Hand-over note, board-handling grippers

I visited a firm that rents pick-and-place grippers to circuit-board assemblers. Units come back dropped, with snagged tubes and worn rubber, and go out again the same day. They want a set of four oval vacuum suction cups, each complete with its mount and tube connection: 5,000 of each size a year.

**Work.** Flat, airtight boards, lifted level at −60 kPa with a safety factor of four.

| Clear patch, mm | Load | Held by | Tube |
|---|---|---|---|
| 5 × 9 | 30 g | M5 screw | 4 mm |
| 6 × 24 | 100 g | 5.5 mm hole, for M5 | 6 mm |
| 7 × 24 | 130 g | M5 screw | 6 mm |
| 7 × 35 | 200 g | 6.6 mm hole, for M6 | 6 mm |

- Parts up to 12 mm tall stand beside the patches. Below that height a pad may overhang its patch by 2 mm at most.
- The gripper's stopping height varies by 0.4 mm in all.
- Boards are coated later, so no silicone may touch them.

**Gripper.**
- The screws stick out 5 mm below the bracket. On these pads, bracket to board is 45 mm at most.
- The plain holes are in 3 mm plate. There the height must adjust by at least 6 mm.
- Pads stand side by side at 15 mm centres, tubes parallel. Apart from the tube, nothing may reach more than 25 mm sideways from the pad's centre.
- The four together weigh no more than 110 g.

**Handling.**
- Tubes are to ISO 14743, within 0.1 mm. They go in and out without tools. The outlet is aimed by hand, whichever way the cup points, and stays there.
- A snagged tube may pull with 40 N, along its outlet or straight down, and nothing may come off.
- Worn rubber is changed by hand at the line.
- The spanners chained to each gripper are 7, 8 and 10 mm. Fitters reach about 1.5 N m.

The maker's trade is small pneumatic fittings. Its rubber moulds do not fill walls under 0.75 mm.

The designer's answer:

**1. Holding force from a narrow patch**

The heaviest load needs 0.2 kg × 9.81 × 4 = 7.8 N, or 131 mm² at 0.06 N/mm². A round cup on a 7 mm patch, with a 0.5 mm lip, has 28 mm² inside it and carries 43 g, so five would be needed. One long oval does it. Sizes inside the lip:

| Cup, mm | Area | Force | Load at factor 4 |
|---|---|---|---|
| 3.5 × 7 | 21.9 mm² | 1.3 N | 33 g |
| 3.8 × 20 | 72.9 mm² | 4.4 N | 111 g |
| 5 × 20 | 94.6 mm² | 5.7 N | 145 g |
| 5 × 30 | 144.6 mm² | 8.7 N | 221 g |

The lip adds 0.5 mm a side. The cups are nitrile: silicone is ruled out. The skirt is 0.75 mm thick, the mould's limit, and leans in to a waist, so that it can spread by about 0.5 mm of height. That should cover the 0.4 mm variation without a sprung stem.

**2. Staying slim beside tall parts**

The simplest pad has one metal stem running down into the rubber, with the tube connection just above. But the connection's sleeve is 10 mm across, and on the 5 mm patch it would overhang by 2.5 mm at about 8 mm above the board. So a separate holder, 6 mm high and 7 mm across its flats, lifts the sleeve to 14.5 mm or more. Flats of 6.5 mm would be slimmer, but need a workshop key that the gripper's spanner set lacks; at 7 mm they overhang the 5 mm patch by (7 − 5) / 2 = 1 mm.

The split also lets three holders and three stems make up the four pads. The two 20 mm cups share a holder.

The holder ends in an oblong head, 0.5 mm a side larger than its neck. The rubber is moulded 0.15 mm a side too small, so it grips and seals without glue and can be changed by hand. The oblong shape keeps the cup from turning.

**3. An outlet that turns independently of the cup**

An inlet from above would meet the mounting screw, so air leaves sideways. A standard M5 elbow could screw into the stem, but the wall beside the bore of a 10 mm hexagon is only 4.1 mm, and the elbow's direction round the stem would be fixed. Instead a moulded sleeve turns on the stem.

- Two O-rings of 1 mm cord sit in gaps of 0.775 mm, a squeeze of 22 %. If a tube pulls the sleeve aside through its 0.075 mm of play, the far side keeps 15 %.
- The seats are stepped, 7.05 and 8.05 mm. The lower ring, 7.5 mm over its cord, passes the port opening in a bore of about 8 mm without touching its edge.
- A 5.7 mm waist on the stem keeps the air path open at every angle.
- A collar stops the sleeve above. Below, a 6.6 mm lip snaps over a 6.9 mm ridge, so the outlet stays on when the holder is removed. A 40 N pull on that 3.2 mm² ledge gives 13 MPa, if evenly spread.

The body is acetal. A 6 mm body has about 1.2 cm³: 1.7 g, against 10 g in brass. Three brass ones would take the set from 93 g to about 118 g.

**4. A tube that holds itself**

From inside outward the port has a tube stop, nitrile seal, back ring, toothed grip ring, brass guide and release button. The teeth lean inward, so a pull drives them into the tube. The load passes to the guide, whose barb, 0.2 mm high, sits in a moulded groove. On the smaller port 40 N over the step's 5.5 mm² is 7 MPa at best: the groove's outer side slopes at 45°, so the barb's edge bears first.

The button moves 1 mm: about 0.2 mm idle, then 0.8 mm to take up the grip ring's 0.15 mm of float and lift the teeth. Square stops in the guide limit it both ways.

**5. Stem and mounts**

The stem screws into the holder with a hollow M5 spigot on a captive gasket. At 1.5 N m the preload is about 1.5 / (0.2 × 0.005) = 1,500 N. The 4 mm neck with its 1.8 mm bore has 10 mm², so the tension is 150 MPa. With twist added, I estimate 0.6 of the yield of half-hard brass.

- Screw mount: M5, 6 mm deep and blind, with 7 mm of solid brass above the air bore. These two pads cannot be adjusted, so the smallest cup is 8.5 mm high, like the 5 × 20 mm one: at 8 mm its pad would need a 0.5 mm shim on a level bracket.
- Hole mounts: studs of M5 × 21 mm and M6 × 26 mm, each with two nuts that set height and direction. With full thread in both nuts and 3 mm plate between, they adjust by 7.4 and 14.2 mm.

**6. Making 5,000 of each**

- Cups and tube seals: compression moulded nitrile, 50 and 70 Shore A; the cups' rims are moulded 0.25 mm wider outside than modelled, 0.75 mm in all, and an oval die cuts them back to 0.5 mm.
- Holders, stems, guides and nuts: turned C360 brass, nickel plated. Stems and nuts start as hexagon bar; holders have milled flats and heads. Male threads are cut 0.1 mm under size, so that they are 6g once plated.
- Outlet bodies, back rings and buttons: injection moulded acetal. The O-ring seats are used as moulded and held to JS11.
- Grip rings: 0.15 mm stainless 301 strip from a progressive die, with bends of 0.6 mm inside radius.
- Bought: O-rings 5.5 × 1 and 6.5 × 1, and M5 gaskets.

**7. Assembly and service**

1. Seat the tube seal with silicone-free grease; add the back ring, then the grip ring, teeth inward.
2. Press the guide to its shoulder over a pilot pin; snap in the button.
3. Roll the O-rings onto the stem. Press it through the body from above until the lip snaps.
4. Fit the gasket and tighten the holder.
5. Work the cup over the head, and run on any nuts.
6. Fit and pull a tube, then test for leaks on glass.

At the line only the cup is changed. There are no cables; each pad's one hose is the host's tube.

**8. Check against the brief**

| Target | Verdict |
|---|---|
| Loads at factor four | Met by the cups as modelled: 33, 111, 145 and 221 g, on level faces only. For the smallest, once narrowed for its patch, the load is open |
| Patches | Met with the lips relaxed: 4.5 × 8, 4.8 × 21, 6 × 21 and 6 × 31 mm. Pressed by 0.4 mm, the lips may spread by 0.4 to 0.55 mm a side, past the 5 mm patch and to the edge of the 7 × 35 mm one: missed on the first, and to be tested. The second has no margin, so its cup must narrow: 4.8 × 30 mm still carries 213 g. On the 6 mm patch a 4 mm cup would spread to 5 + 2 × 0.55 = 6.1 mm, so that cup is 3.8 mm wide (4.8 + 2 × 0.55 = 5.9 mm); its spread is to be measured. The smallest must narrow too, but 3 × 7 mm carries only 29 g, and at the 7.2 mm that 30 g needs, a spread of about 0.47 mm takes its ends past the patch (8.2 + 2 × 0.47 = 9.1 mm): an oval with a skirt that spreads less has to be worked out |
| Overhang 2 mm | Not shown: at the ends of the smallest cup 1.8 mm as moulded, and up to 1.95 mm once stretched over the head. That leaves 0.05 mm a side for moulding tolerance, so the body must be shortened |
| Height variation 0.4 mm | To be tested; lip designed for 0.5 mm |
| No silicone | Met by nitrile and the chosen grease, if the mould release is silicone-free too: to be specified |
| Screw 5 mm long | Met: thread 6 mm deep |
| Bracket to board 45 mm | Met: 40 mm on both |
| Adjustment 6 mm | Met: 7.4 mm at least |
| 15 mm centres | Met with the cups in line with the tubes: widest part 12.9 mm. Turned across, the long cups would meet |
| Sideways reach 25 mm | Met: 22.1 mm |
| Set under 110 g | Met on an estimate of 93 g; to be weighed |
| Tubes by hand; aim holds | To be tested. Bores 0.2 mm over the tube pass one 0.1 mm oversize; on one 0.1 mm under, the seal's squeeze falls from 19 to 16 % when centred |
| 40 N pull | To be tested: the ledge stresses assume an even spread, but a tube pulled down tilts the sleeve with 40 N × 22 mm. A pull along the outlet bends the M5 stud, set long, at about 170 MPa (40 N × 26 mm on a 4 mm core). The nuts' preload may add 120 MPa, which makes about 290 MPa, near the typical 310 MPa yield: to be worked out before release |
| Cup change by hand | To be tested |
| Drops | Not shown: the drop height must be asked, then spigot neck and outlet body tested at it |
| Spanners; 1.5 N m | Met: 10, 8 and 7 mm for mounting, 7 mm on the holder; neck at about 190 MPa with twist, against a typical yield of 310 MPa |

Trade-offs, and what they leave open:

- The 0.75 mm skirt is stiff on the smallest cup, which may need about 3 N to give 0.5 mm; whether the boards bear that must be asked.
- With the widest seat and thinnest cord, a sideways pull may leave an O-ring only about 3 % of squeeze, less the stem's own tolerance. Before release the lands must grow, or the seats be held closer.
- The cups' lips taper to 0.5 mm at the rim, under the 0.75 mm that the moulds fill in a wall, so trimming them from 0.75 mm is one more operation. The tube seals' ends are 0.75 mm thick for the same reason: slimmer ones, of 0.35 and 0.55 mm, would give way more easily to a tube but might not fill. The push-in force is to be tested.
- Releasing a tube that the teeth have bitten may take up to 30 N: to be tried by hand.
- The small nuts bear on rings only about 0.6 mm wide round the bracket holes and may mark soft plate. The plate's metal is to be asked; 0.5 mm washers, not in the model yet, would leave 6.4 mm of adjustment.
- The lower nuts need to sit 2.1 mm (M5) or 2.2 mm (M6) above the hexagon for full thread.
- At 15 mm centres a spanner cannot pass between neighbours, so a row is fitted one pad at a time; the firm has yet to say if that suits it.

The model below still has the smallest cup at 3.5 × 7 mm, too wide for its patch when pressed. That cup must be changed before its release, since its mould is made from the model. So must the 5 × 30 mm one.

design.py (build123d, millimetres) builds the pieces and their assembly, and ends with product, the parts list, where each made piece names the folder of its shop programs. Its other words: bodies: what moves as one, the first standing still; joins: how the copies of a body hold; joints: a tree, each at 0 in the pose drawn; stops: copies that meet at the end of a range; order: each copy with the way it comes from, and how far; show: about six seconds of the product at work; stands: false if it is held, hung or bolted down; mounted: what a wall, door or bench holds; limbs: a latch, tab or flap that bends as part of its piece; yearly: how many are made in a year; spec: the ratings, loads, sizes and flows of such a product; tools: tool points with their payload; tolerances: datums, sizes and fits that matter, by piece.

FILE: design.py
import math
from typing import NamedTuple

from build123d import *


class Thread(NamedTuple):
    d: float
    pitch: float
    neck: float  # relief at the root of a male thread


class Holder(NamedTuple):
    body: float  # turned diameter
    flange: float  # turned diameter
    head: float  # length of the oblong head
    cup: float  # length of the rubber body that it carries


class Cup(NamedTuple):
    width: float  # nominal, inside the lip
    length: float
    height: float
    waist: float  # how far the waist lies inside the lip, a side
    waist_z: float
    shoulder_z: float  # where the body reaches its full size
    hole: float  # suction holes
    hole_x: tuple
    holder: Holder


class Nut(NamedTuple):
    thread: Thread
    flats: float
    height: float


class Port(NamedTuple):
    tube: float  # outside diameter of the push-in tube, ISO 14743
    neck: float
    barrel: float  # at its widest
    mouth_x: float  # from the stem's axis
    button: float
    passage: float
    teeth: int


class Unit(NamedTuple):
    x: float
    y: float
    heading: float  # of the cup
    swivel: float  # of the port
    hexagon: float  # of a corner of the stem
    cup: Cup
    port: Port


M5 = Thread(5, 0.8, 4)  # ISO metric coarse
M6 = Thread(6, 1, 4.8)
THREAD_ALLOWANCE = 0.1  # male threads are cut so much under size, and are 6g once they are plated

# Holders
HOLDER_S = Holder(8, 10, 8, 12.3)
HOLDER_M = Holder(11, 14, 12, 20)
HOLDER_L = Holder(19, 22, 20, 30)
HOLDER_H = 6
HOLDER_W = 7  # for the gripper's own spanner
FLANGE_H = 1.3
EDGE = 0.2
ROOT_H = 0.6  # keeps a wall under the tap drill
NECK_H = 1.5
HEAD_H = 1.5
HEAD_W = 5
UNDERCUT = 0.5
HEAD_LEAD = 0.5
HOLDER_BORE = 2
HOLDER_TAP = 4.8  # M5 pneumatic port after ISO 16030
HOLDER_SINK = 5.4
DRILL_POINT = 140
DRAFT = 0.6
TAP_LEAD = 1.5  # pitches of drilled hole under a tap

# Cups
CUP_3507 = Cup(3.5, 7, 8.5, 0.4, 1.3, 3.5, 1.5, (-1.4, 1.4), HOLDER_S)
CUP_4020 = Cup(3.8, 20, 8.5, 0.7, 1.9, 3, 1.8, (-3.5, 3.5), HOLDER_M)  # a full 4 would spread past the 6 mm patch
CUP_5020 = Cup(5, 20, 8.5, 0.9, 1.7, 2.7, 2, (-3.5, 3.5), HOLDER_M)
CUP_5030 = Cup(5, 30, 8.3, 0.9, 2, 3.5, 2.5, (0,), HOLDER_L)
CUP_W = 6.6
LIP = 0.5  # the outer lip is 1 longer and wider than the nominal size, once trimmed: the mould adds 0.25 a side
LIP_EDGE = 0.3
LIP_TRAVEL = 0.5
SKIRT = 0.75
ROOF_BLEND = 0.4
BEAD = 0.15
BEAD_H = 0.4
WAIST_H = 0.7
CUP_BLEND = 0.6
STRETCH = 0.15  # of the rubber on neck and head, a side
CHANNEL_H = 1.3

# Stems: heights from the face that seats on the gasket
GASKET_D = 7
GASKET_BORE = 4.2  # its rubber rim slips over the thread and sits captive and centred in the relief
GASKET_H = 0.5
GASKET_FREE = 0.6
SPIGOT_L = 4.1  # M5 pneumatic stud end: 0.6 d of thread, which is stronger than its neck
RELIEF_L = 1.3  # the thread runs right out in it
FOOT_D = 6.4  # also the floor of the groove for the sleeve's lip
RIDGE_L = 1  # the foot swells to a ridge, over which the sleeve's lip snaps for good
LIP_GROOVE_W = 1.3
LEAD = 20  # degrees, of the cones that lead seals and snaps in
LANDS = (6.9, 7.9)  # stepped, so that the lower O-ring passes the port's edge untouched
GROOVE_W = 1.4
GROOVE_Z = (4, 12.6)
RING_BORES = (5.5, 6.5)  # also the grooves' floors
RING_CORD = 1
WAIST_D = 5.7
WAIST_L = 5
STEM_BORE = 1.8  # leaves the spigot's neck at 0.6 of yield when tightened to 1.5 N m
CROSS_HOLE = 2
PORT_Z = 8.3
BORE_Z = PORT_Z + CROSS_HOLE / 2 + EDGE
COLLAR_Z = 14.9
COLLAR_D = 9.7
HEX_Z = 16.1
HEX_AF = 10
STEM_H = 25
HEX_CHAMFER = 30
CROWN_D = 9.9
MOUNT_TAP = 6
MOUNT_SINK = 5.6
STUD_M5 = 21
STUD_M6 = 26
STUD_NECK_L = 1.6
NUT_M5 = Nut(M5, 7, 4)
NUT_M6 = Nut(M6, 8, 3)

# Banjo bodies, at the stem's heights
PORT_4 = Port(4, 7.6, 10.7, 17.7, 9.4, 2.8, 4)
PORT_6 = Port(6, 9.4, 13, 18.5, 11.3, 4, 6)
SLEEVE_D = 10
SLEEVE_Z = 0.15
END_PLAY = 0.1  # under the collar, and again over the ridge
SLEEVE_EDGE = 0.5
SLEEVE_SEATS = (7.05, 8.05)  # they squeeze the O-rings by 20 to 25 per cent, and keep them tight when the tube pulls the sleeve aside
SEAT_GRADE = "JS11"  # of the O-rings' seats
SLEEVE_LIP = 6.6  # it stretches by 4.5 per cent on its way over the ridge
SLEEVE_LIP_H = 0.5
SLEEVE_RECESS = 7.7  # the bore flares under the lip, clear of ridge and gasket
SLEEVE_LEAD = 0.8
PANEL_W = 6
PANEL_H = 10
PANEL_DEPTH = 0.2
EJECTOR_D = 2.6
EJECTOR_X = 4.8
EJECTOR_DEPTH = 0.2
SHOULDER_X = 6.6
SHOULDER_L = 0.9
SHOULDER_BLEND = 0.6
NECK_BLEND = 0.25
BARREL_TAPER = 0.25  # a side, toward both ends
BULGE_L = 4  # from the mouth to the widest place
BULGE_R = 50
TUBE_STOP_X = 5.8
TUBE_PLAY = 0.2  # on the tube's diameter in back ring and button, a side in the socket
FUNNEL = 35  # degrees, in back ring and socket: it centres a tube that comes in aslant
SOCKET_LEAD = 0.5
SEAL_GLAND = 1.3
GLAND_L = 2.6  # from the barrel's step to the back ring: the seal fills 77 per cent, and stays clear of that ring's gate vestige of up to 0.5
SEAL_L = 2
SEAL_BAND = 0.75  # at both ends: the least that the mould fills
SEAL_FIT = 0.15  # in the barrel, a side
SEAL_BITE = 0.15  # of the bead on the tube, a side: with the fit, a squeeze of 19 per cent
SEAL_BEAD_Z = (0.4, 0.7)

# Push-in parts: radii are counted outward from the tube's surface
POCKET_R = 2  # for back ring and grip ring; the shoulder round it stops the guide
SEAT_R = 2.3  # as moulded, and the size of the guide's shank, so that the barrel is not left stretched
MOUTH_R = 2.45
MOUTH_L = 1
GUIDE_L = 4.7
GUIDE_SUNK = 0.1
GUIDE_NOSE_R = 1.85
GUIDE_BORE_R = 0.95
GUIDE_LIP_L = 2.8
GUIDE_LEAD = 30  # degrees: it closes the button's hooks as they go in
GUIDE_ROOM_R = 1.35
GUIDE_NOSE_L = 1.3
BARB_R = 2.5  # it stretches the seat by 4.7 per cent at most on its way in, and springs into a groove behind it
BARB_L = 1.2
RING_PLAY = 0.1  # a side
RING_FLOAT = 0.15  # between guide and back ring, which both stand on shoulders: the grip ring stays free to dish
STRIP = 0.15
TOOTH_ANGLE = 55  # from the ring's plane: a pull on the tube drives the teeth in
TOOTH_ROOT_R = 1.35
TOOTH_BITE = 0.15
TOOTH_BEND = 4 * STRIP
TOOTH_ROOT_W = 1.8
TOOTH_TIP_W = 1.3  # wider than the button's slits
BACK_L = 2.7
BACK_GATE_R = 0.75  # its pin gate, on the face that looks into the gland, clear of tube and shoulder
BACK_LAND = 0.3  # of the tube's bore
BACK_ROOM_R = (1.5, 1.1, 0.9)  # at the grip ring, which dishes about this edge, behind its bends and at the funnel
BUTTON_OUT = 3.6
BUTTON_H = 1.5
BUTTON_EDGE = 0.4
BUTTON_BLEND = 0.6
BUTTON_R = 0.85
BUTTON_TRAVEL = 1
HOOK_R = 1.25
HOOK_L = 0.5
NOSE_R = 0.55
SPREAD = 0.8  # the part of the button's travel that takes up the grip ring's float and the fingers' give, and lifts the teeth clear of the tube
NOSE_L = 1
SLIT_W = 0.8
SLITS = 6

LEFT = Unit(-59, -42.5, 0, 2, -6, CUP_5020, PORT_6)
REAR = Unit(-41, 51.5, 0, 1, 34, CUP_5030, PORT_6)
FRONT = Unit(20, -53.5, -11, -2, -1, CUP_3507, PORT_4)
RIGHT = Unit(46.5, 43, -5, 3, 13, CUP_4020, PORT_6)
REAR_NUTS = ((7.1, 28), (10.3, 28))  # height over the hexagon, turn
RIGHT_NUTS = ((6.2, 11), (12.5, -13))
UNITS = {"left": LEFT, "rear": REAR, "front": FRONT, "right": RIGHT}


def tan(degrees):
    return math.tan(math.radians(degrees))


def corner_radius(flats):
    return flats / math.sqrt(3)


def half_section(points, plane=Plane.XZ):
    """A closed outline of (radius, height) points, to be revolved."""
    with BuildSketch(plane) as section:
        with BuildLine():
            Polyline(*points, close=True)
        make_face()
    return section.sketch


def tapped_hole(thread, top, depth, sink):
    """The half section of a blind, countersunk, tapped hole."""
    core, drilled = (thread.d - thread.pitch) / 2, top - depth - TAP_LEAD * thread.pitch
    return half_section([(0, top), (sink / 2, top), (thread.d / 2, top - (sink - thread.d) / 2), (thread.d / 2, top - depth),
                         (core, top - depth), (core, drilled), (0, drilled - core / tan(DRILL_POINT / 2))])


def oval(z, length, width, inset=0):
    with BuildSketch(Plane.XY.offset(z)) as sketch:
        SlotOverall(length - 2 * inset, width - 2 * inset)
    return sketch.sketch


def slope(run, rise):
    return math.degrees(math.atan2(run, rise))


def cup_outside(size):
    lip, body = (size.length + 2 * LIP, size.width + 2 * LIP), (size.holder.cup, CUP_W)
    flare_z, throat_z = size.waist_z - WAIST_H / 2, size.waist_z + WAIST_H / 2
    with BuildPart() as part:
        # Lip, skirt and waist
        extrude(oval(0, *lip), LIP_EDGE)
        extrude(oval(LIP_EDGE, *lip), flare_z - LIP_EDGE, taper=skirt_lean(size))
        extrude(oval(flare_z, *lip, size.waist), WAIST_H)
        # Shoulder and body
        loft([oval(throat_z, *lip, size.waist), oval(size.shoulder_z, *body)], ruled=True)
        extrude(oval(size.shoulder_z, *body), size.height - size.shoulder_z)
        for z in (flare_z, throat_z, size.shoulder_z):
            fillet(part.edges().filter_by(Plane.XY).filter_by_position(Axis.Z, z - EDGE / 2, z + EDGE / 2), CUP_BLEND)
        # Bead round the top edge
        extrude(oval(size.height, *body, -BEAD), -2 * BEAD_H, taper=slope(BEAD, BEAD_H))
    return part.part


def skirt_lean(size):
    return slope(size.waist, size.waist_z - WAIST_H / 2 - LIP_EDGE)


def skirt_width(size):
    """Of the leaning wall, measured level."""
    return SKIRT / math.cos(math.radians(skirt_lean(size)))


def cup_hollow(size):
    """The suction hollow runs up into the waist: the skirt round it bends, and the roof stays off the work at full vacuum."""
    inset = skirt_width(size) - LIP
    with BuildPart() as part:
        extrude(oval(0, size.length, size.width), LIP_EDGE, taper=slope(inset, LIP_EDGE))
        extrude(oval(LIP_EDGE, size.length, size.width, inset), size.waist_z - LIP_EDGE, taper=skirt_lean(size))
        fillet(part.faces().sort_by(Axis.Z)[-1].edges(), ROOF_BLEND)
    return part.part


def cup(size):
    """The lip lies on z = 0."""
    head, neck_z = (size.holder.head, HEAD_W), size.height - ROOT_H - NECK_H
    floor_z = neck_z - HEAD_H
    with BuildPart() as part:
        add(cup_outside(size))
        add(cup_hollow(size), mode=Mode.SUBTRACT)
        # Undercut pocket for the holder's head
        extrude(oval(size.height, *head, STRETCH), -ROOT_H, mode=Mode.SUBTRACT)
        extrude(oval(neck_z, *head, UNDERCUT + STRETCH), NECK_H, mode=Mode.SUBTRACT)
        extrude(oval(floor_z, *head, STRETCH), HEAD_H, mode=Mode.SUBTRACT)
        # Suction holes, and the channel that leads two of them to the holder's bore
        with BuildSketch():
            with Locations(*[(x, 0) for x in size.hole_x]):
                Circle(size.hole / 2)
        extrude(amount=floor_z, mode=Mode.SUBTRACT)
        if len(size.hole_x) > 1:
            with BuildSketch(Plane.XY.offset(floor_z)):
                SlotCenterToCenter(size.hole_x[1] - size.hole_x[0], size.hole)
            extrude(amount=-CHANNEL_H, mode=Mode.SUBTRACT)
    return part.part


def make_cup_3507():
    return cup(CUP_3507)


def make_cup_4020():
    return cup(CUP_4020)


def make_cup_5020():
    return cup(CUP_5020)


def make_cup_5030():
    return cup(CUP_5030)


def holder(size):
    """The flange's underside lies on z = 0."""
    body, flange = size.body / 2, size.flange / 2
    with BuildPart() as part:
        revolve(half_section([(0, 0), (flange, 0), (flange, FLANGE_H - EDGE), (flange - EDGE, FLANGE_H), (body, FLANGE_H),
                              (body, HOLDER_H - EDGE), (body - EDGE, HOLDER_H), (0, HOLDER_H)]))
        # Spanner flats
        Box(2 * size.flange, HOLDER_W, 2 * HOLDER_H, mode=Mode.INTERSECT)
        # Oblong root, neck and head
        extrude(oval(0, size.head, HEAD_W), -ROOT_H)
        extrude(oval(-ROOT_H, size.head, HEAD_W, UNDERCUT), -NECK_H)
        extrude(oval(-ROOT_H - NECK_H, size.head, HEAD_W), -HEAD_H)
        chamfer(part.faces().sort_by(Axis.Z)[0].edges(), HEAD_LEAD)
        # M5 port and air bore
        revolve(tapped_hole(M5, HOLDER_H, HOLDER_TAP, HOLDER_SINK), mode=Mode.SUBTRACT)
        Hole(HOLDER_BORE / 2)
    return part.part


def make_short_holder():
    return holder(HOLDER_S)


def make_medium_holder():
    return holder(HOLDER_M)


def make_long_holder():
    return holder(HOLDER_L)


def hex_chamfer_h(flats, face_d):
    """Height of the cone that runs from a face's circle out to the hexagon's corners."""
    return (corner_radius(flats) - face_d / 2) * tan(HEX_CHAMFER)


def shank_outline():
    """(radius, z) of what all stems share, from the spigot's tip to the hexagon's corners."""
    lead = (M5.d - M5.neck) / 2
    foot, lower, upper, waist = FOOT_D / 2, LANDS[0] / 2, LANDS[1] / 2, WAIST_D / 2
    floor, roof = PORT_Z - WAIST_L / 2, PORT_Z + WAIST_L / 2
    return [(M5.neck / 2, -SPIGOT_L), (M5.d / 2, lead - SPIGOT_L), (M5.d / 2, -RELIEF_L), (M5.neck / 2, -RELIEF_L), (M5.neck / 2, 0),
            (foot, 0), (lower, (lower - foot) / tan(LEAD)), (lower, floor), (waist, floor), (waist, roof),
            (lower, roof), (upper, roof + upper - lower), (upper, COLLAR_Z), (COLLAR_D / 2, COLLAR_Z), (COLLAR_D / 2, HEX_Z),
            (corner_radius(HEX_AF), HEX_Z + hex_chamfer_h(HEX_AF, COLLAR_D))]


def crown_outline():
    """(radius, z) of the hexagon's top chamfer."""
    return [(corner_radius(HEX_AF), STEM_H - hex_chamfer_h(HEX_AF, CROWN_D)), (CROWN_D / 2, STEM_H)]


def stud_outline(thread, length):
    """(radius, z) of a mounting stud, from its root to its tip."""
    neck, major = thread.neck / 2, thread.d / 2
    return [(neck, STEM_H), (neck, STEM_H + STUD_NECK_L), (major, STEM_H + STUD_NECK_L + major - neck),
            (major, STEM_H + length - major + neck), (neck, STEM_H + length)]


def stem(thread, stud=0):
    """The face that seats on the gasket lies on z = 0. Without a stud, the hexagon is tapped."""
    with BuildPart() as part:
        revolve(half_section([(0, -SPIGOT_L), *shank_outline(), *crown_outline(), *(stud_outline(thread, stud) if stud else []), (0, STEM_H + stud)]))
        with BuildSketch(Plane.XY.offset(-SPIGOT_L)):
            RegularPolygon(corner_radius(HEX_AF), 6)
        extrude(amount=SPIGOT_L + STEM_H + stud, mode=Mode.INTERSECT)
        # O-ring grooves
        with BuildSketch(Plane.XZ):
            with Locations(*[(floor / 2, z) for floor, z in zip(RING_BORES, GROOVE_Z)]):
                Rectangle(2 * RING_CORD, GROOVE_W, align=(Align.MIN, Align.CENTER))
        revolve(mode=Mode.SUBTRACT)
        # Groove behind the retaining ridge
        with BuildSketch(Plane.XZ):
            with Locations((FOOT_D / 2, RIDGE_L)):
                Rectangle(LANDS[0] - FOOT_D, LIP_GROOVE_W, align=Align.MIN)
        revolve(mode=Mode.SUBTRACT)
        # Air bore and cross hole
        revolve(half_section([(0, -SPIGOT_L), (STEM_BORE / 2, -SPIGOT_L), (STEM_BORE / 2, BORE_Z), (0, BORE_Z + STEM_BORE / 2 / tan(DRILL_POINT / 2))]), mode=Mode.SUBTRACT)
        with Locations(Plane.XZ.shift_origin((0, 0, PORT_Z))):
            Hole(CROSS_HOLE / 2)
        if not stud:
            revolve(tapped_hole(thread, STEM_H, MOUNT_TAP, MOUNT_SINK), mode=Mode.SUBTRACT)
    return part.part


def make_female_stem():
    return stem(M5)


def make_m5_stem():
    return stem(M5, STUD_M5)


def make_m6_stem():
    return stem(M6, STUD_M6)


def nut(size):
    """It stands on z = 0."""
    face, bore, corner = size.flats / 2 - EDGE / 2, size.thread.d / 2, corner_radius(size.flats)
    cone = hex_chamfer_h(size.flats, 2 * face)
    with BuildPart() as part:
        with BuildSketch():
            RegularPolygon(corner, 6)
        extrude(amount=size.height)
        revolve(half_section([(bore, EDGE), (bore + EDGE, 0), (face, 0), (corner, cone), (corner, size.height - cone), (face, size.height),
                              (bore + EDGE, size.height), (bore, size.height - EDGE)]), mode=Mode.INTERSECT)
    return part.part


def make_m5_nut():
    return nut(NUT_M5)


def make_m6_nut():
    return nut(NUT_M6)


def tooth(port):
    """A grip tooth: the radius at which its bend starts, and its straight length."""
    angle = math.radians(TOOTH_ANGLE)
    root = port.tube / 2 + TOOTH_ROOT_R
    return root, (TOOTH_ROOT_R + TOOTH_BITE - (TOOTH_BEND + STRIP) * math.sin(angle)) / math.cos(angle)


def first_tooth(port):
    """No tooth is bent along the strip's grain."""
    return 90 + 180 / port.teeth


def tooth_depth(r):
    """How far behind the grip ring's face a tooth's flank stands at r outside the tube."""
    angle, bend = math.radians(TOOTH_ANGLE), TOOTH_BEND + STRIP
    return bend * (1 - math.cos(angle)) + (TOOTH_ROOT_R - r - bend * math.sin(angle)) * math.tan(angle)


def stations(port):
    """From the stem's axis: the barrel's shoulders for seal, back ring and guide, and the button's nose."""
    grip = port.mouth_x - GUIDE_SUNK - GUIDE_L
    nose = round(grip - tooth_depth(NOSE_R) + BUTTON_TRAVEL - SPREAD, 1)
    back = grip - STRIP - RING_FLOAT - BACK_L
    return back - GLAND_L, back, grip, nose


def sleeve_room():
    """(radius, z) of the banjo's bore: the sleeve is captive between the stem's collar and its ridge."""
    lower, upper, lip, recess = SLEEVE_SEATS[0] / 2, SLEEVE_SEATS[1] / 2, SLEEVE_LIP / 2, SLEEVE_RECESS / 2
    ledge_z, top = RIDGE_L + END_PLAY, COLLAR_Z - END_PLAY
    lip_z, step_z, upper_z = ledge_z + SLEEVE_LIP_H, PORT_Z - WAIST_L / 2, PORT_Z + WAIST_L / 2
    return [(0, SLEEVE_Z), (recess, SLEEVE_Z), (lower, ledge_z), (lip, ledge_z), (lip, lip_z), (lower, lip_z + (lower - lip) / tan(LEAD)),
            (lower, step_z - SLEEVE_LEAD), (upper - WAIST_L * tan(DRAFT), step_z), (upper, upper_z), (upper, top - SLEEVE_LEAD),
            (upper + SLEEVE_LEAD * tan(LEAD), top), (0, top)]


def port_room(port):
    """(x, radius) of the barrel's stepped bore."""
    seal, back, grip, _ = stations(port)
    r, mouth = port.tube / 2, port.mouth_x - MOUTH_L
    socket = [(TUBE_STOP_X, TUBE_PLAY), (seal - SOCKET_LEAD, TUBE_PLAY), (seal, TUBE_PLAY + SOCKET_LEAD * tan(FUNNEL))]
    gland = [(seal, SEAL_GLAND), (back - 2 * EDGE, SEAL_GLAND), (back, SEAL_GLAND + 2 * EDGE * tan(LEAD))]
    pocket = [(back, POCKET_R - BACK_L * tan(DRAFT)), (grip, POCKET_R)]
    groove = [(grip, SEAT_R), (grip + (BARB_R - SEAT_R) / tan(LEAD), BARB_R), (grip + BARB_L, BARB_R), (grip + BARB_L + BARB_R - SEAT_R, SEAT_R)]
    seat = [(mouth - (MOUTH_R - SEAT_R) / tan(LEAD), SEAT_R), (mouth, MOUTH_R), (port.mouth_x, MOUTH_R)]
    return [(0, 0), (0, port.passage / 2), (TUBE_STOP_X, port.passage / 2), *((x, r + out) for x, out in socket + gland + pocket + groove + seat), (port.mouth_x, 0)]


PORT_PLANE = Plane.XY.offset(PORT_Z)
PORT_AXIS = Axis((0, 0, PORT_Z), (1, 0, 0))


def banjo_outside(port):
    top, end = COLLAR_Z - END_PLAY, port.barrel / 2 - BARREL_TAPER
    with BuildPart() as part:
        # Sleeve
        with BuildSketch(Plane.XY.offset(SLEEVE_Z)):
            Circle(SLEEVE_D / 2)
        extrude(amount=top - SLEEVE_Z)
        chamfer(part.faces().sort_by(Axis.Z)[0].edges(), SLEEVE_EDGE)
        # Neck and barrel
        with BuildSketch(PORT_PLANE) as barrel:
            with BuildLine():
                Polyline((0, 0), (0, port.neck / 2), (SHOULDER_X, port.neck / 2), (SHOULDER_X, end - SHOULDER_L), (SHOULDER_X + SHOULDER_L, end),
                         (port.mouth_x - BULGE_L, port.barrel / 2), (port.mouth_x, end), (port.mouth_x, 0), close=True)
            make_face()
            fillet(barrel.vertices().sort_by(Axis.Y)[-1], BULGE_R)
            fillet(barrel.vertices().group_by(Axis.X)[-1].sort_by(Axis.Y)[-1], EDGE)
            fillet(barrel.vertices().group_by(Axis.X)[2], SHOULDER_BLEND)
            fillet(barrel.vertices().group_by(Axis.X)[1], NECK_BLEND)
        revolve(axis=PORT_AXIS)
        # Blend of the neck into the sleeve
        fillet(part.edges().filter_by(GeomType.BSPLINE), NECK_BLEND)
        # Sunk name panels
        with BuildSketch(Plane.XY.offset((SLEEVE_Z + top - PANEL_H) / 2)):
            Rectangle(PANEL_W, 2 * SLEEVE_D)
            Circle(SLEEVE_D / 2 - PANEL_DEPTH, mode=Mode.SUBTRACT)
        extrude(amount=PANEL_H, mode=Mode.SUBTRACT)
        # Ejector pin's seat
        with BuildSketch(Plane.XZ.offset(port.neck / 2 - EJECTOR_DEPTH - EDGE / 2)):
            with Locations((EJECTOR_X, PORT_Z)):
                Circle(EJECTOR_D / 2)
        extrude(amount=port.neck, mode=Mode.SUBTRACT)
    return part.part


def banjo(port):
    """At the stem's heights, the port along +x."""
    with BuildPart() as part:
        add(banjo_outside(port))
        revolve(half_section(sleeve_room()), mode=Mode.SUBTRACT)
        revolve(half_section(port_room(port), PORT_PLANE), axis=PORT_AXIS, mode=Mode.SUBTRACT)
    return part.part


def make_banjo_4():
    return banjo(PORT_4)


def make_banjo_6():
    return banjo(PORT_6)


def tube_seal_inside(port):
    """(radius, z): a long cone leads the tube onto the bead, which is squeezed between tube and barrel, and so holds vacuum and pressure alike."""
    band, bead = port.tube / 2 + SEAL_GLAND + SEAL_FIT - SEAL_BAND, port.tube / 2 - SEAL_BITE
    return [(band - EDGE, 0), *((bead, z) for z in SEAL_BEAD_Z), (band, SEAL_L)]  # the first end makes up for its outer chamfer


def tube_seal(port):
    """The face on the barrel's step lies on z = 0."""
    outer = port.tube / 2 + SEAL_GLAND + SEAL_FIT
    with BuildPart() as part:
        revolve(half_section([*tube_seal_inside(port), (outer, SEAL_L), (outer, 2 * EDGE), (outer - EDGE, 0)]))
    return part.part


def make_tube_seal_4():
    return tube_seal(PORT_4)


def make_tube_seal_6():
    return tube_seal(PORT_6)


def back_ring_inside(port):
    """(radius, z): the tube's bore, the funnel that leads into it, and the room into which the teeth spread."""
    r, bore = port.tube / 2, (port.tube + TUBE_PLAY) / 2
    land, knee, funnel = BACK_ROOM_R
    return [(bore, 0), (bore, BACK_LAND), (r + funnel, BACK_LAND + (r + funnel - bore) / tan(FUNNEL)), (r + knee, BACK_L - land + knee), (r + land, BACK_L)]


def back_ring(port):
    """The face toward the seal lies on z = 0."""
    outer = port.tube / 2 + POCKET_R - RING_PLAY
    drafted = outer - BACK_L * tan(DRAFT)
    with BuildPart() as part:
        revolve(half_section([*back_ring_inside(port), (outer, BACK_L), (drafted, EDGE), (drafted - EDGE, 0)]))
    return part.part


def make_back_ring_4():
    return back_ring(PORT_4)


def make_back_ring_6():
    return back_ring(PORT_6)


def grip_ring(port):
    """The face toward the button lies on z = 0; the teeth lean to +z."""
    root, straight = tooth(port)
    bend_axis = Axis((root, 0, STRIP + TOOTH_BEND), (0, 1, 0))
    with BuildPart(mode=Mode.PRIVATE) as claw:
        with BuildSketch(Plane.YZ.offset(root)):
            Rectangle(TOOTH_ROOT_W, STRIP, align=(Align.CENTER, Align.MIN))
        revolve(axis=bend_axis, revolution_arc=TOOTH_ANGLE)
        with BuildSketch(Plane.XY) as blade:
            Polygon((root, -TOOTH_ROOT_W / 2), (root, TOOTH_ROOT_W / 2), (root - straight, TOOTH_TIP_W / 2), (root - straight, -TOOTH_TIP_W / 2), align=None)
        add(extrude(blade.sketch, STRIP, mode=Mode.PRIVATE).rotate(bend_axis, TOOTH_ANGLE))
    with BuildPart() as part:
        with BuildSketch():
            Circle(port.tube / 2 + POCKET_R - RING_PLAY)
            Circle(math.hypot(root, TOOTH_ROOT_W / 2), mode=Mode.SUBTRACT)
            with PolarLocations(root, port.teeth, first_tooth(port)):
                Rectangle(2 * EDGE, TOOTH_ROOT_W, align=(Align.MIN, Align.CENTER))
        extrude(amount=STRIP)
        with PolarLocations(0, port.teeth, first_tooth(port)):
            add(claw.part)
    return part.part


def make_grip_ring_4():
    return grip_ring(PORT_4)


def make_grip_ring_6():
    return grip_ring(PORT_6)


def guide_outside(port):
    """(radius, z) from the inner end, which stands on the barrel's shoulder: the barb, the shank, and the nose that shows in the mouth."""
    crest, shank, nose = (port.tube / 2 + out for out in (BARB_R, SEAT_R, GUIDE_NOSE_R))
    return [(shank, 0), (crest, (crest - shank) / tan(LEAD)), (crest, BARB_L), (shank, BARB_L), (shank, GUIDE_L - GUIDE_NOSE_L),
            (nose, GUIDE_L - GUIDE_NOSE_L), (nose, GUIDE_L - EDGE), (nose - EDGE, GUIDE_L)]


def guide_inside(port):
    """(radius, z) from the inner end: the button's hooks travel in a groove, between two square stops."""
    room, bore, lip = port.tube / 2 + GUIDE_ROOM_R, port.tube / 2 + GUIDE_BORE_R, GUIDE_L - GUIDE_LIP_L
    stop = lip - HOOK_L - BUTTON_TRAVEL
    return [(bore, 0), (bore, stop), (room, stop), (room, lip), (bore, lip), (bore, GUIDE_L - (room - bore) / tan(GUIDE_LEAD)), (room, GUIDE_L)]


def guide(port):
    """The inner end lies on z = 0."""
    with BuildPart() as part:
        revolve(half_section([*guide_outside(port), *reversed(guide_inside(port))]))
    return part.part


def make_guide_4():
    return guide(PORT_4)


def make_guide_6():
    return guide(PORT_6)


def button_length(port):
    return port.mouth_x + BUTTON_OUT - stations(port)[3]


def slit_length(port):
    """The slits end at the guide's face."""
    return button_length(port) - BUTTON_OUT - GUIDE_SUNK


def button_inside(port):
    """(radius, z) of the bore, drafted both ways from the slits' end."""
    bore, waist, length = (port.tube + TUBE_PLAY) / 2, slit_length(port), button_length(port)
    mouth = bore + (length - EDGE - waist) * tan(DRAFT)
    return [(bore + waist * tan(DRAFT), 0), (bore, waist), (mouth, length - EDGE), (mouth + EDGE, length)]


def button(port):
    """The nose lies on z = 0."""
    r, length = port.tube / 2, button_length(port)
    sleeve, hook = r + BUTTON_R, length - BUTTON_OUT - GUIDE_SUNK - GUIDE_LIP_L
    with BuildPart() as part:
        with BuildSketch(Plane.XZ) as section:
            with BuildLine():
                Polyline((r + NOSE_R, 0), (sleeve, NOSE_L), (sleeve, hook - HOOK_L), (r + HOOK_R, hook - HOOK_L), (r + HOOK_R, hook), (sleeve, hook),
                         (sleeve, length - BUTTON_H), (port.button / 2, length - BUTTON_H), (port.button / 2, length), *reversed(button_inside(port)), close=True)
            make_face()
            fillet(section.vertices().group_by(Axis.X)[-1], BUTTON_EDGE)
            fillet(section.vertices().sort_by_distance((sleeve, length - BUTTON_H))[0], BUTTON_BLEND)
        revolve()
        # Slits, so that the hooks spring through the guide
        with BuildSketch():
            with PolarLocations(sleeve, SLITS, 180 / SLITS):
                Rectangle(2 * HOOK_R, SLIT_W)
        extrude(amount=slit_length(port), mode=Mode.SUBTRACT)
    return part.part


def make_button_4():
    return button(PORT_4)


def make_button_6():
    return button(PORT_6)


def o_ring(bore, cord):
    with BuildPart() as part:
        Torus((bore + cord) / 2, cord / 2)
    return part.part


def make_lower_o_ring():
    return o_ring(RING_BORES[0], RING_CORD)


def make_upper_o_ring():
    return o_ring(RING_BORES[1], RING_CORD)


def make_gasket():
    with BuildPart() as part:
        Cylinder(GASKET_D / 2, GASKET_FREE)
        Hole(GASKET_BORE / 2)
    return part.part


def seat_z(unit):
    return unit.cup.height + HOLDER_H + GASKET_H


def on_cup(unit, z=0):
    return Location((unit.x, unit.y, z), (0, 0, unit.heading))


def on_stem(unit, z=0, turn=None):
    return Location((unit.x, unit.y, seat_z(unit) + z), (0, 0, unit.hexagon if turn is None else turn))


def in_port(unit, x, way=1):
    return on_stem(unit, PORT_Z, unit.swivel) * Location((x, 0, 0), (0, 90 * way, 0))


if __name__ == "__main__":
    SIXES = (LEFT, REAR, RIGHT)
    medium_holder, female_stem, m5_nut, m6_nut = make_medium_holder(), make_female_stem(), make_m5_nut(), make_m6_nut()
    gasket, lower_o_ring, upper_o_ring = make_gasket(), make_lower_o_ring(), make_upper_o_ring()
    banjo_6, tube_seal_6 = make_banjo_6(), make_tube_seal_6()
    back_ring_6, grip_ring_6, guide_6, button_6 = make_back_ring_6(), make_grip_ring_6(), make_guide_6(), make_button_6()
    seal_4, back_4, grip_4, nose_4 = stations(PORT_4)
    seal_6, back_6, grip_6, nose_6 = stations(PORT_6)
    assembly = Compound(children=[
        on_cup(LEFT) * make_cup_5020(),  # Cup 5020-1
        on_cup(REAR) * make_cup_5030(),  # Cup 5030-1
        on_cup(FRONT) * make_cup_3507(),  # Cup 3507-1
        on_cup(RIGHT) * make_cup_4020(),  # Cup 4020-1
        *[on_cup(unit, unit.cup.height) * medium_holder for unit in (LEFT, RIGHT)],  # Medium holder
        on_cup(REAR, REAR.cup.height) * make_long_holder(),  # Long holder-1
        on_cup(FRONT, FRONT.cup.height) * make_short_holder(),  # Short holder-1
        *[on_stem(unit, -GASKET_H / 2) * gasket for unit in UNITS.values()],  # Gasket
        *[on_stem(unit) * female_stem for unit in (LEFT, FRONT)],  # Female stem
        on_stem(REAR) * make_m6_stem(),  # M6 stem-1
        on_stem(RIGHT) * make_m5_stem(),  # M5 stem-1
        *[on_stem(REAR, STEM_H + z, turn) * m6_nut for z, turn in REAR_NUTS],  # M6 nut
        *[on_stem(RIGHT, STEM_H + z, turn) * m5_nut for z, turn in RIGHT_NUTS],  # M5 nut
        *[on_stem(unit, GROOVE_Z[0]) * lower_o_ring for unit in UNITS.values()],  # Lower O-ring
        *[on_stem(unit, GROOVE_Z[1]) * upper_o_ring for unit in UNITS.values()],  # Upper O-ring
        *[on_stem(unit, 0, unit.swivel) * banjo_6 for unit in SIXES],  # Banjo 6
        *[in_port(unit, seal_6) * tube_seal_6 for unit in SIXES],  # Tube seal 6
        *[in_port(unit, back_6) * back_ring_6 for unit in SIXES],  # Back ring 6
        *[in_port(unit, grip_6, -1) * grip_ring_6 for unit in SIXES],  # Grip ring 6
        *[in_port(unit, grip_6) * guide_6 for unit in SIXES],  # Guide 6
        *[in_port(unit, nose_6) * button_6 for unit in SIXES],  # Button 6
        on_stem(FRONT, 0, FRONT.swivel) * make_banjo_4(),  # Banjo 4-1
        in_port(FRONT, seal_4) * make_tube_seal_4(),  # Tube seal 4-1
        in_port(FRONT, back_4) * make_back_ring_4(),  # Back ring 4-1
        in_port(FRONT, grip_4, -1) * make_grip_ring_4(),  # Grip ring 4-1
        in_port(FRONT, grip_4) * make_guide_4(),  # Guide 4-1
        in_port(FRONT, nose_4) * make_button_4(),  # Button 4-1
    ])


def made(name, material, finish, **more):
    return {name: {"folder": name.lower().replace(" ", "_"), "material": material, "finish": finish, **more}}


def thread_of(thread, male, start, end):
    return {"male": male, "d": thread.d, "pitch": thread.pitch, "from": [0, 0, round(start, 2)], "to": [0, 0, round(end, 2)]}


def outward(unit):
    return [math.cos(math.radians(unit.swivel)), math.sin(math.radians(unit.swivel)), 0]


def port_point(unit, x):
    return [unit.x + x * outward(unit)[0], unit.y + x * outward(unit)[1], seat_z(unit) + PORT_Z]


def lip_limb(name, copy, unit, way):
    """One long side of a cup's skirt: it spreads about the waist until its edge has risen by the lip's travel."""
    size = unit.cup
    edge_y, half, root_z = size.width / 2 + LIP, (size.length - size.width) / 2, size.waist_z - WAIST_H / 2
    ys = sorted((way * (edge_y - size.waist - skirt_width(size)), way * (edge_y + EDGE)))
    root = Axis((0, way * (edge_y - size.waist), root_z), (way, 0, 0)).located(on_cup(unit))
    swing = math.degrees(math.acos((root_z - LIP_TRAVEL) / math.hypot(size.waist, root_z))) - slope(size.waist, root_z)
    return {"name": f"{copy.rpartition('-')[0]}-{name}", "of": copy, "box": [[-half, ys[0], -EDGE], [half, ys[1], root_z]], "at": list(root.position), "axis": list(root.direction), "range": [0, round(swing)]}


def suction(size):
    """Newtons on the area inside the lip."""
    return (size.width * (size.length - size.width) + math.pi * size.width ** 2 / 4) * VACUUM_BAR / 10


def copies(index, cup_name, holder_copy, stem_copy, tube, number, nut_name=None):
    """The copies of one pad, by their jobs."""
    return {"cup": f"{cup_name}-1", "holder": holder_copy, "stem": stem_copy, "gasket": f"Gasket-{index}",
            "rings": [f"Upper O-ring-{index}", f"Lower O-ring-{index}"], "nuts": [f"{nut_name}-1", f"{nut_name}-2"] if nut_name else [],
            **{job: f"{job.capitalize()} {tube}-{number}" for job in ("banjo", "tube seal", "back ring", "grip ring", "guide", "button")}}


COPIES = {"left": copies(1, "Cup 5020", "Medium holder-1", "Female stem-1", 6, 1),
          "rear": copies(2, "Cup 5030", "Long holder-1", "M6 stem-1", 6, 2, "M6 nut"),
          "front": copies(3, "Cup 3507", "Short holder-1", "Female stem-2", 4, 1),
          "right": copies(4, "Cup 4020", "Medium holder-2", "M5 stem-1", 6, 3, "M5 nut")}
STUDS = {"rear": (NUT_M6, STUD_M6, REAR_NUTS), "right": (NUT_M5, STUD_M5, RIGHT_NUTS)}
UP, DOWN = [0, 0, 1], [0, 0, -1]
BRASS, RUBBER, ACETAL, SPRING_STRIP = "brass C360", "rubber NBR", "acetal (POM)", "stainless spring steel 301"
BANJO_RESIN = ACETAL
NUT_RUN = 4
RELEASE_N = 30
VACUUM_BAR = 0.6
SAFETY = 4  # on a level suction face
GRAVITY = 9.81
SPIGOT = thread_of(M5, True, -SPIGOT_L, -RELIEF_L)

pieces = {"Gasket": {"bought": f"captive M5 fitting gasket {GASKET_D} x {GASKET_BORE} x {GASKET_FREE}", "finish": "black rubber", "grams": 0.05,
                     "material": RUBBER},  # nitrile on a stainless core, which bears the tightening
          "Lower O-ring": {"bought": f"ORING {RING_BORES[0]}x{RING_CORD}", "material": RUBBER},
          "Upper O-ring": {"bought": f"ORING {RING_BORES[1]}x{RING_CORD}", "material": RUBBER}}
for name in ("Cup 3507", "Cup 4020", "Cup 5020", "Cup 5030"):
    pieces |= made(name, RUBBER, "black rubber")
for name in ("Short holder", "Medium holder", "Long holder"):
    pieces |= made(name, BRASS, "nickel", threads=[thread_of(M5, False, HOLDER_H, HOLDER_H - HOLDER_TAP)])
pieces |= made("Female stem", BRASS, "nickel", threads=[SPIGOT, thread_of(M5, False, STEM_H, STEM_H - MOUNT_TAP)])
for size, stud, _ in STUDS.values():
    pieces |= made(f"M{size.thread.d} stem", BRASS, "nickel", threads=[SPIGOT, thread_of(size.thread, True, STEM_H + STUD_NECK_L, STEM_H + stud)])
    pieces |= made(f"M{size.thread.d} nut", BRASS, "nickel", threads=[thread_of(size.thread, False, 0, size.height)])
for port in (PORT_4, PORT_6):
    pieces |= made(f"Tube seal {port.tube}", RUBBER, "black rubber")
    pieces |= made(f"Banjo {port.tube}", BANJO_RESIN, "#26272b plastic")
    pieces |= made(f"Back ring {port.tube}", ACETAL, "white plastic")
    pieces |= made(f"Grip ring {port.tube}", SPRING_STRIP, "stainless steel", flexible=True)
    pieces |= made(f"Guide {port.tube}", BRASS, "nickel")
    pieces |= made(f"Button {port.tube}", ACETAL, "#6f8be0 plastic")

bodies, joins, joints, stops, limbs, order, tools, flows, loads = {"frame": []}, [], [], [], [], [], [], [], []
for side, unit in UNITS.items():
    c, out, axis_at = COPIES[side], outward(unit), port_point(unit, 0)
    port_parts = [c[job] for job in ("tube seal", "back ring", "grip ring", "guide")]
    bodies["frame"] += [c["cup"], c["holder"], c["gasket"], c["stem"], *c["rings"]]
    bodies[f"{side} banjo"] = [c["banjo"], *port_parts]
    bodies[f"{side} button"] = [c["button"]]
    joins += [[c["cup"], c["holder"], "snap"], [c["banjo"], c["stem"], "snap"], [c["guide"], c["banjo"], "snap"], [c["button"], c["guide"], "snap"]]
    # The O-rings' friction holds the port where it is set
    joints += [{"name": f"{side} swivel", "type": "hinge", "on": "frame", "moves": f"{side} banjo", "at": axis_at, "axis": UP, "holds_by": [c["rings"][0], c["banjo"]]},
               {"name": f"{side} release", "type": "slide", "on": f"{side} banjo", "moves": f"{side} button", "at": port_point(unit, unit.port.mouth_x),
                "axis": [-v for v in out], "range": [0, BUTTON_TRAVEL]}]
    stops += [{"joint": f"{side} release", "at": 0, "between": [c["button"], c["guide"]]},
              {"joint": f"{side} release", "at": BUTTON_TRAVEL, "between": [c["button"], c["guide"]]}]
    limbs += [lip_limb(f"{name} lip", c["cup"], unit, way) for name, way in (("near", -1), ("far", 1))]
    tools.append({"on": c["cup"], "at": [unit.x, unit.y, 0], "payload_kg": round(suction(unit.cup) / SAFETY / GRAVITY, 3)})
    loads += [{"on": c["cup"], "newtons": round(suction(unit.cup), 1), "way": DOWN, "at": [unit.x, unit.y, 0]}, {"joint": f"{side} release", "newtons": RELEASE_N}]
    flows.append({"of": "air", "bar": -VACUUM_BAR, "in": [unit.x, unit.y, LIP_EDGE], "out": port_point(unit, unit.port.mouth_x + BUTTON_OUT - BUTTON_H / 2), "bore": min(unit.cup.hole, STEM_BORE)})
    steps = [{"put": [f"@{side} port"]}, {"put": [f"@{side} spindle"], "from": UP, "travel": 22},
             *({"put": [c[job]], "from": DOWN, "travel": 8} for job in ("gasket", "holder", "cup"))]
    if side in STUDS:
        size, stud, ((low, _), (high, _)) = STUDS[side]
        turn = 360 / size.thread.pitch
        for place, copy in zip(("lower", "upper"), c["nuts"]):
            bodies[f"{side} {place} nut"] = [copy]
            steps.append({"put": [copy], "from": UP, "travel": stud})
        screw = {"type": "screw", "on": "frame", "at": axis_at, "axis": UP, "pitch": size.thread.pitch}
        shut, off, seated = round((low + size.height - high) * turn), round((stud + 1 - high) * turn), round(-low * turn)
        joints += [{"name": f"{side} lock", **screw, "moves": f"{side} upper nut", "range": [shut, off], "comes_out": True},
                   {"name": f"{side} height", **screw, "moves": f"{side} lower nut", "range": [seated, round((stud - low - 2 * size.height) * turn)],
                    "after": {f"{side} lock": round((stud - high - size.height) * turn)}}]
        stops += [{"joint": f"{side} lock", "at": shut, "between": c["nuts"][::-1]}, {"joint": f"{side} height", "at": seated, "between": [c["nuts"][0], c["stem"]]}]
    order += [{"group": f"{side} port", "steps": [{"put": [c["banjo"]]}, *({"put": [copy], "from": out, "travel": 15} for copy in (*port_parts, c["button"]))]},
              {"group": f"{side} spindle", "steps": [{"put": [c["stem"]]}, *({"put": [ring], "from": DOWN, "travel": 20} for ring in c["rings"])]},
              {"group": f"{side} pad", "steps": steps}, {"put": [f"@{side} pad"], "from": UP, "travel": 70}]


def every(axis, value):
    return {f"{side} {axis}": value for side in UNITS}


def nuts_run(millimetres):
    return {f"{side} {axis}": 360 * millimetres / size.thread.pitch for side, (size, _, _) in STUDS.items() for axis in ("lock", "height")}


def lips_spread(share):
    return {lip["name"]: share * lip["range"][1] for lip in limbs}


# Passive: no drives and no electrics. Each pad takes its vacuum from the host's ejector, through the host's 4 or 6 mm tube, which closes the port.
product = {
    "name": "Oval vacuum pads with side inlet, set of four",
    "yearly": 5000,
    "pieces": pieces,
    "bodies": bodies,
    "joins": joins,
    "joints": joints,
    "stops": stops,
    "limbs": limbs,
    "order": order,
    "tools": tools,
    "tolerances": {f"Banjo {port.tube}": {"features": [{"at": [-seat / 2, 0, z], "size": SEAT_GRADE} for seat, z in zip(SLEEVE_SEATS, GROOVE_Z)]} for port in (PORT_4, PORT_6)},
    # At work each pad hangs from the host's bracket, by its tapped hexagon or between its nuts
    "stands": False,
    "mounted": [c["stem"] for c in COPIES.values()],
    "show": [{"move": every("swivel", -180) | nuts_run(NUT_RUN), "seconds": 2},
             {"move": lips_spread(1), "seconds": 1},
             {"move": lips_spread(0) | every("release", BUTTON_TRAVEL), "seconds": 1},
             {"move": every("swivel", 0) | nuts_run(0) | every("release", 0), "seconds": 2}],
    "spec": {"grams": 93,
             "flows": flows,
             "loads": loads,
             "mates": [["Female stem-1", "M5"], ["Female stem-2", "M5"], ["M5 stem-1", "M5"], ["M6 stem-1", "M6"]]},
}
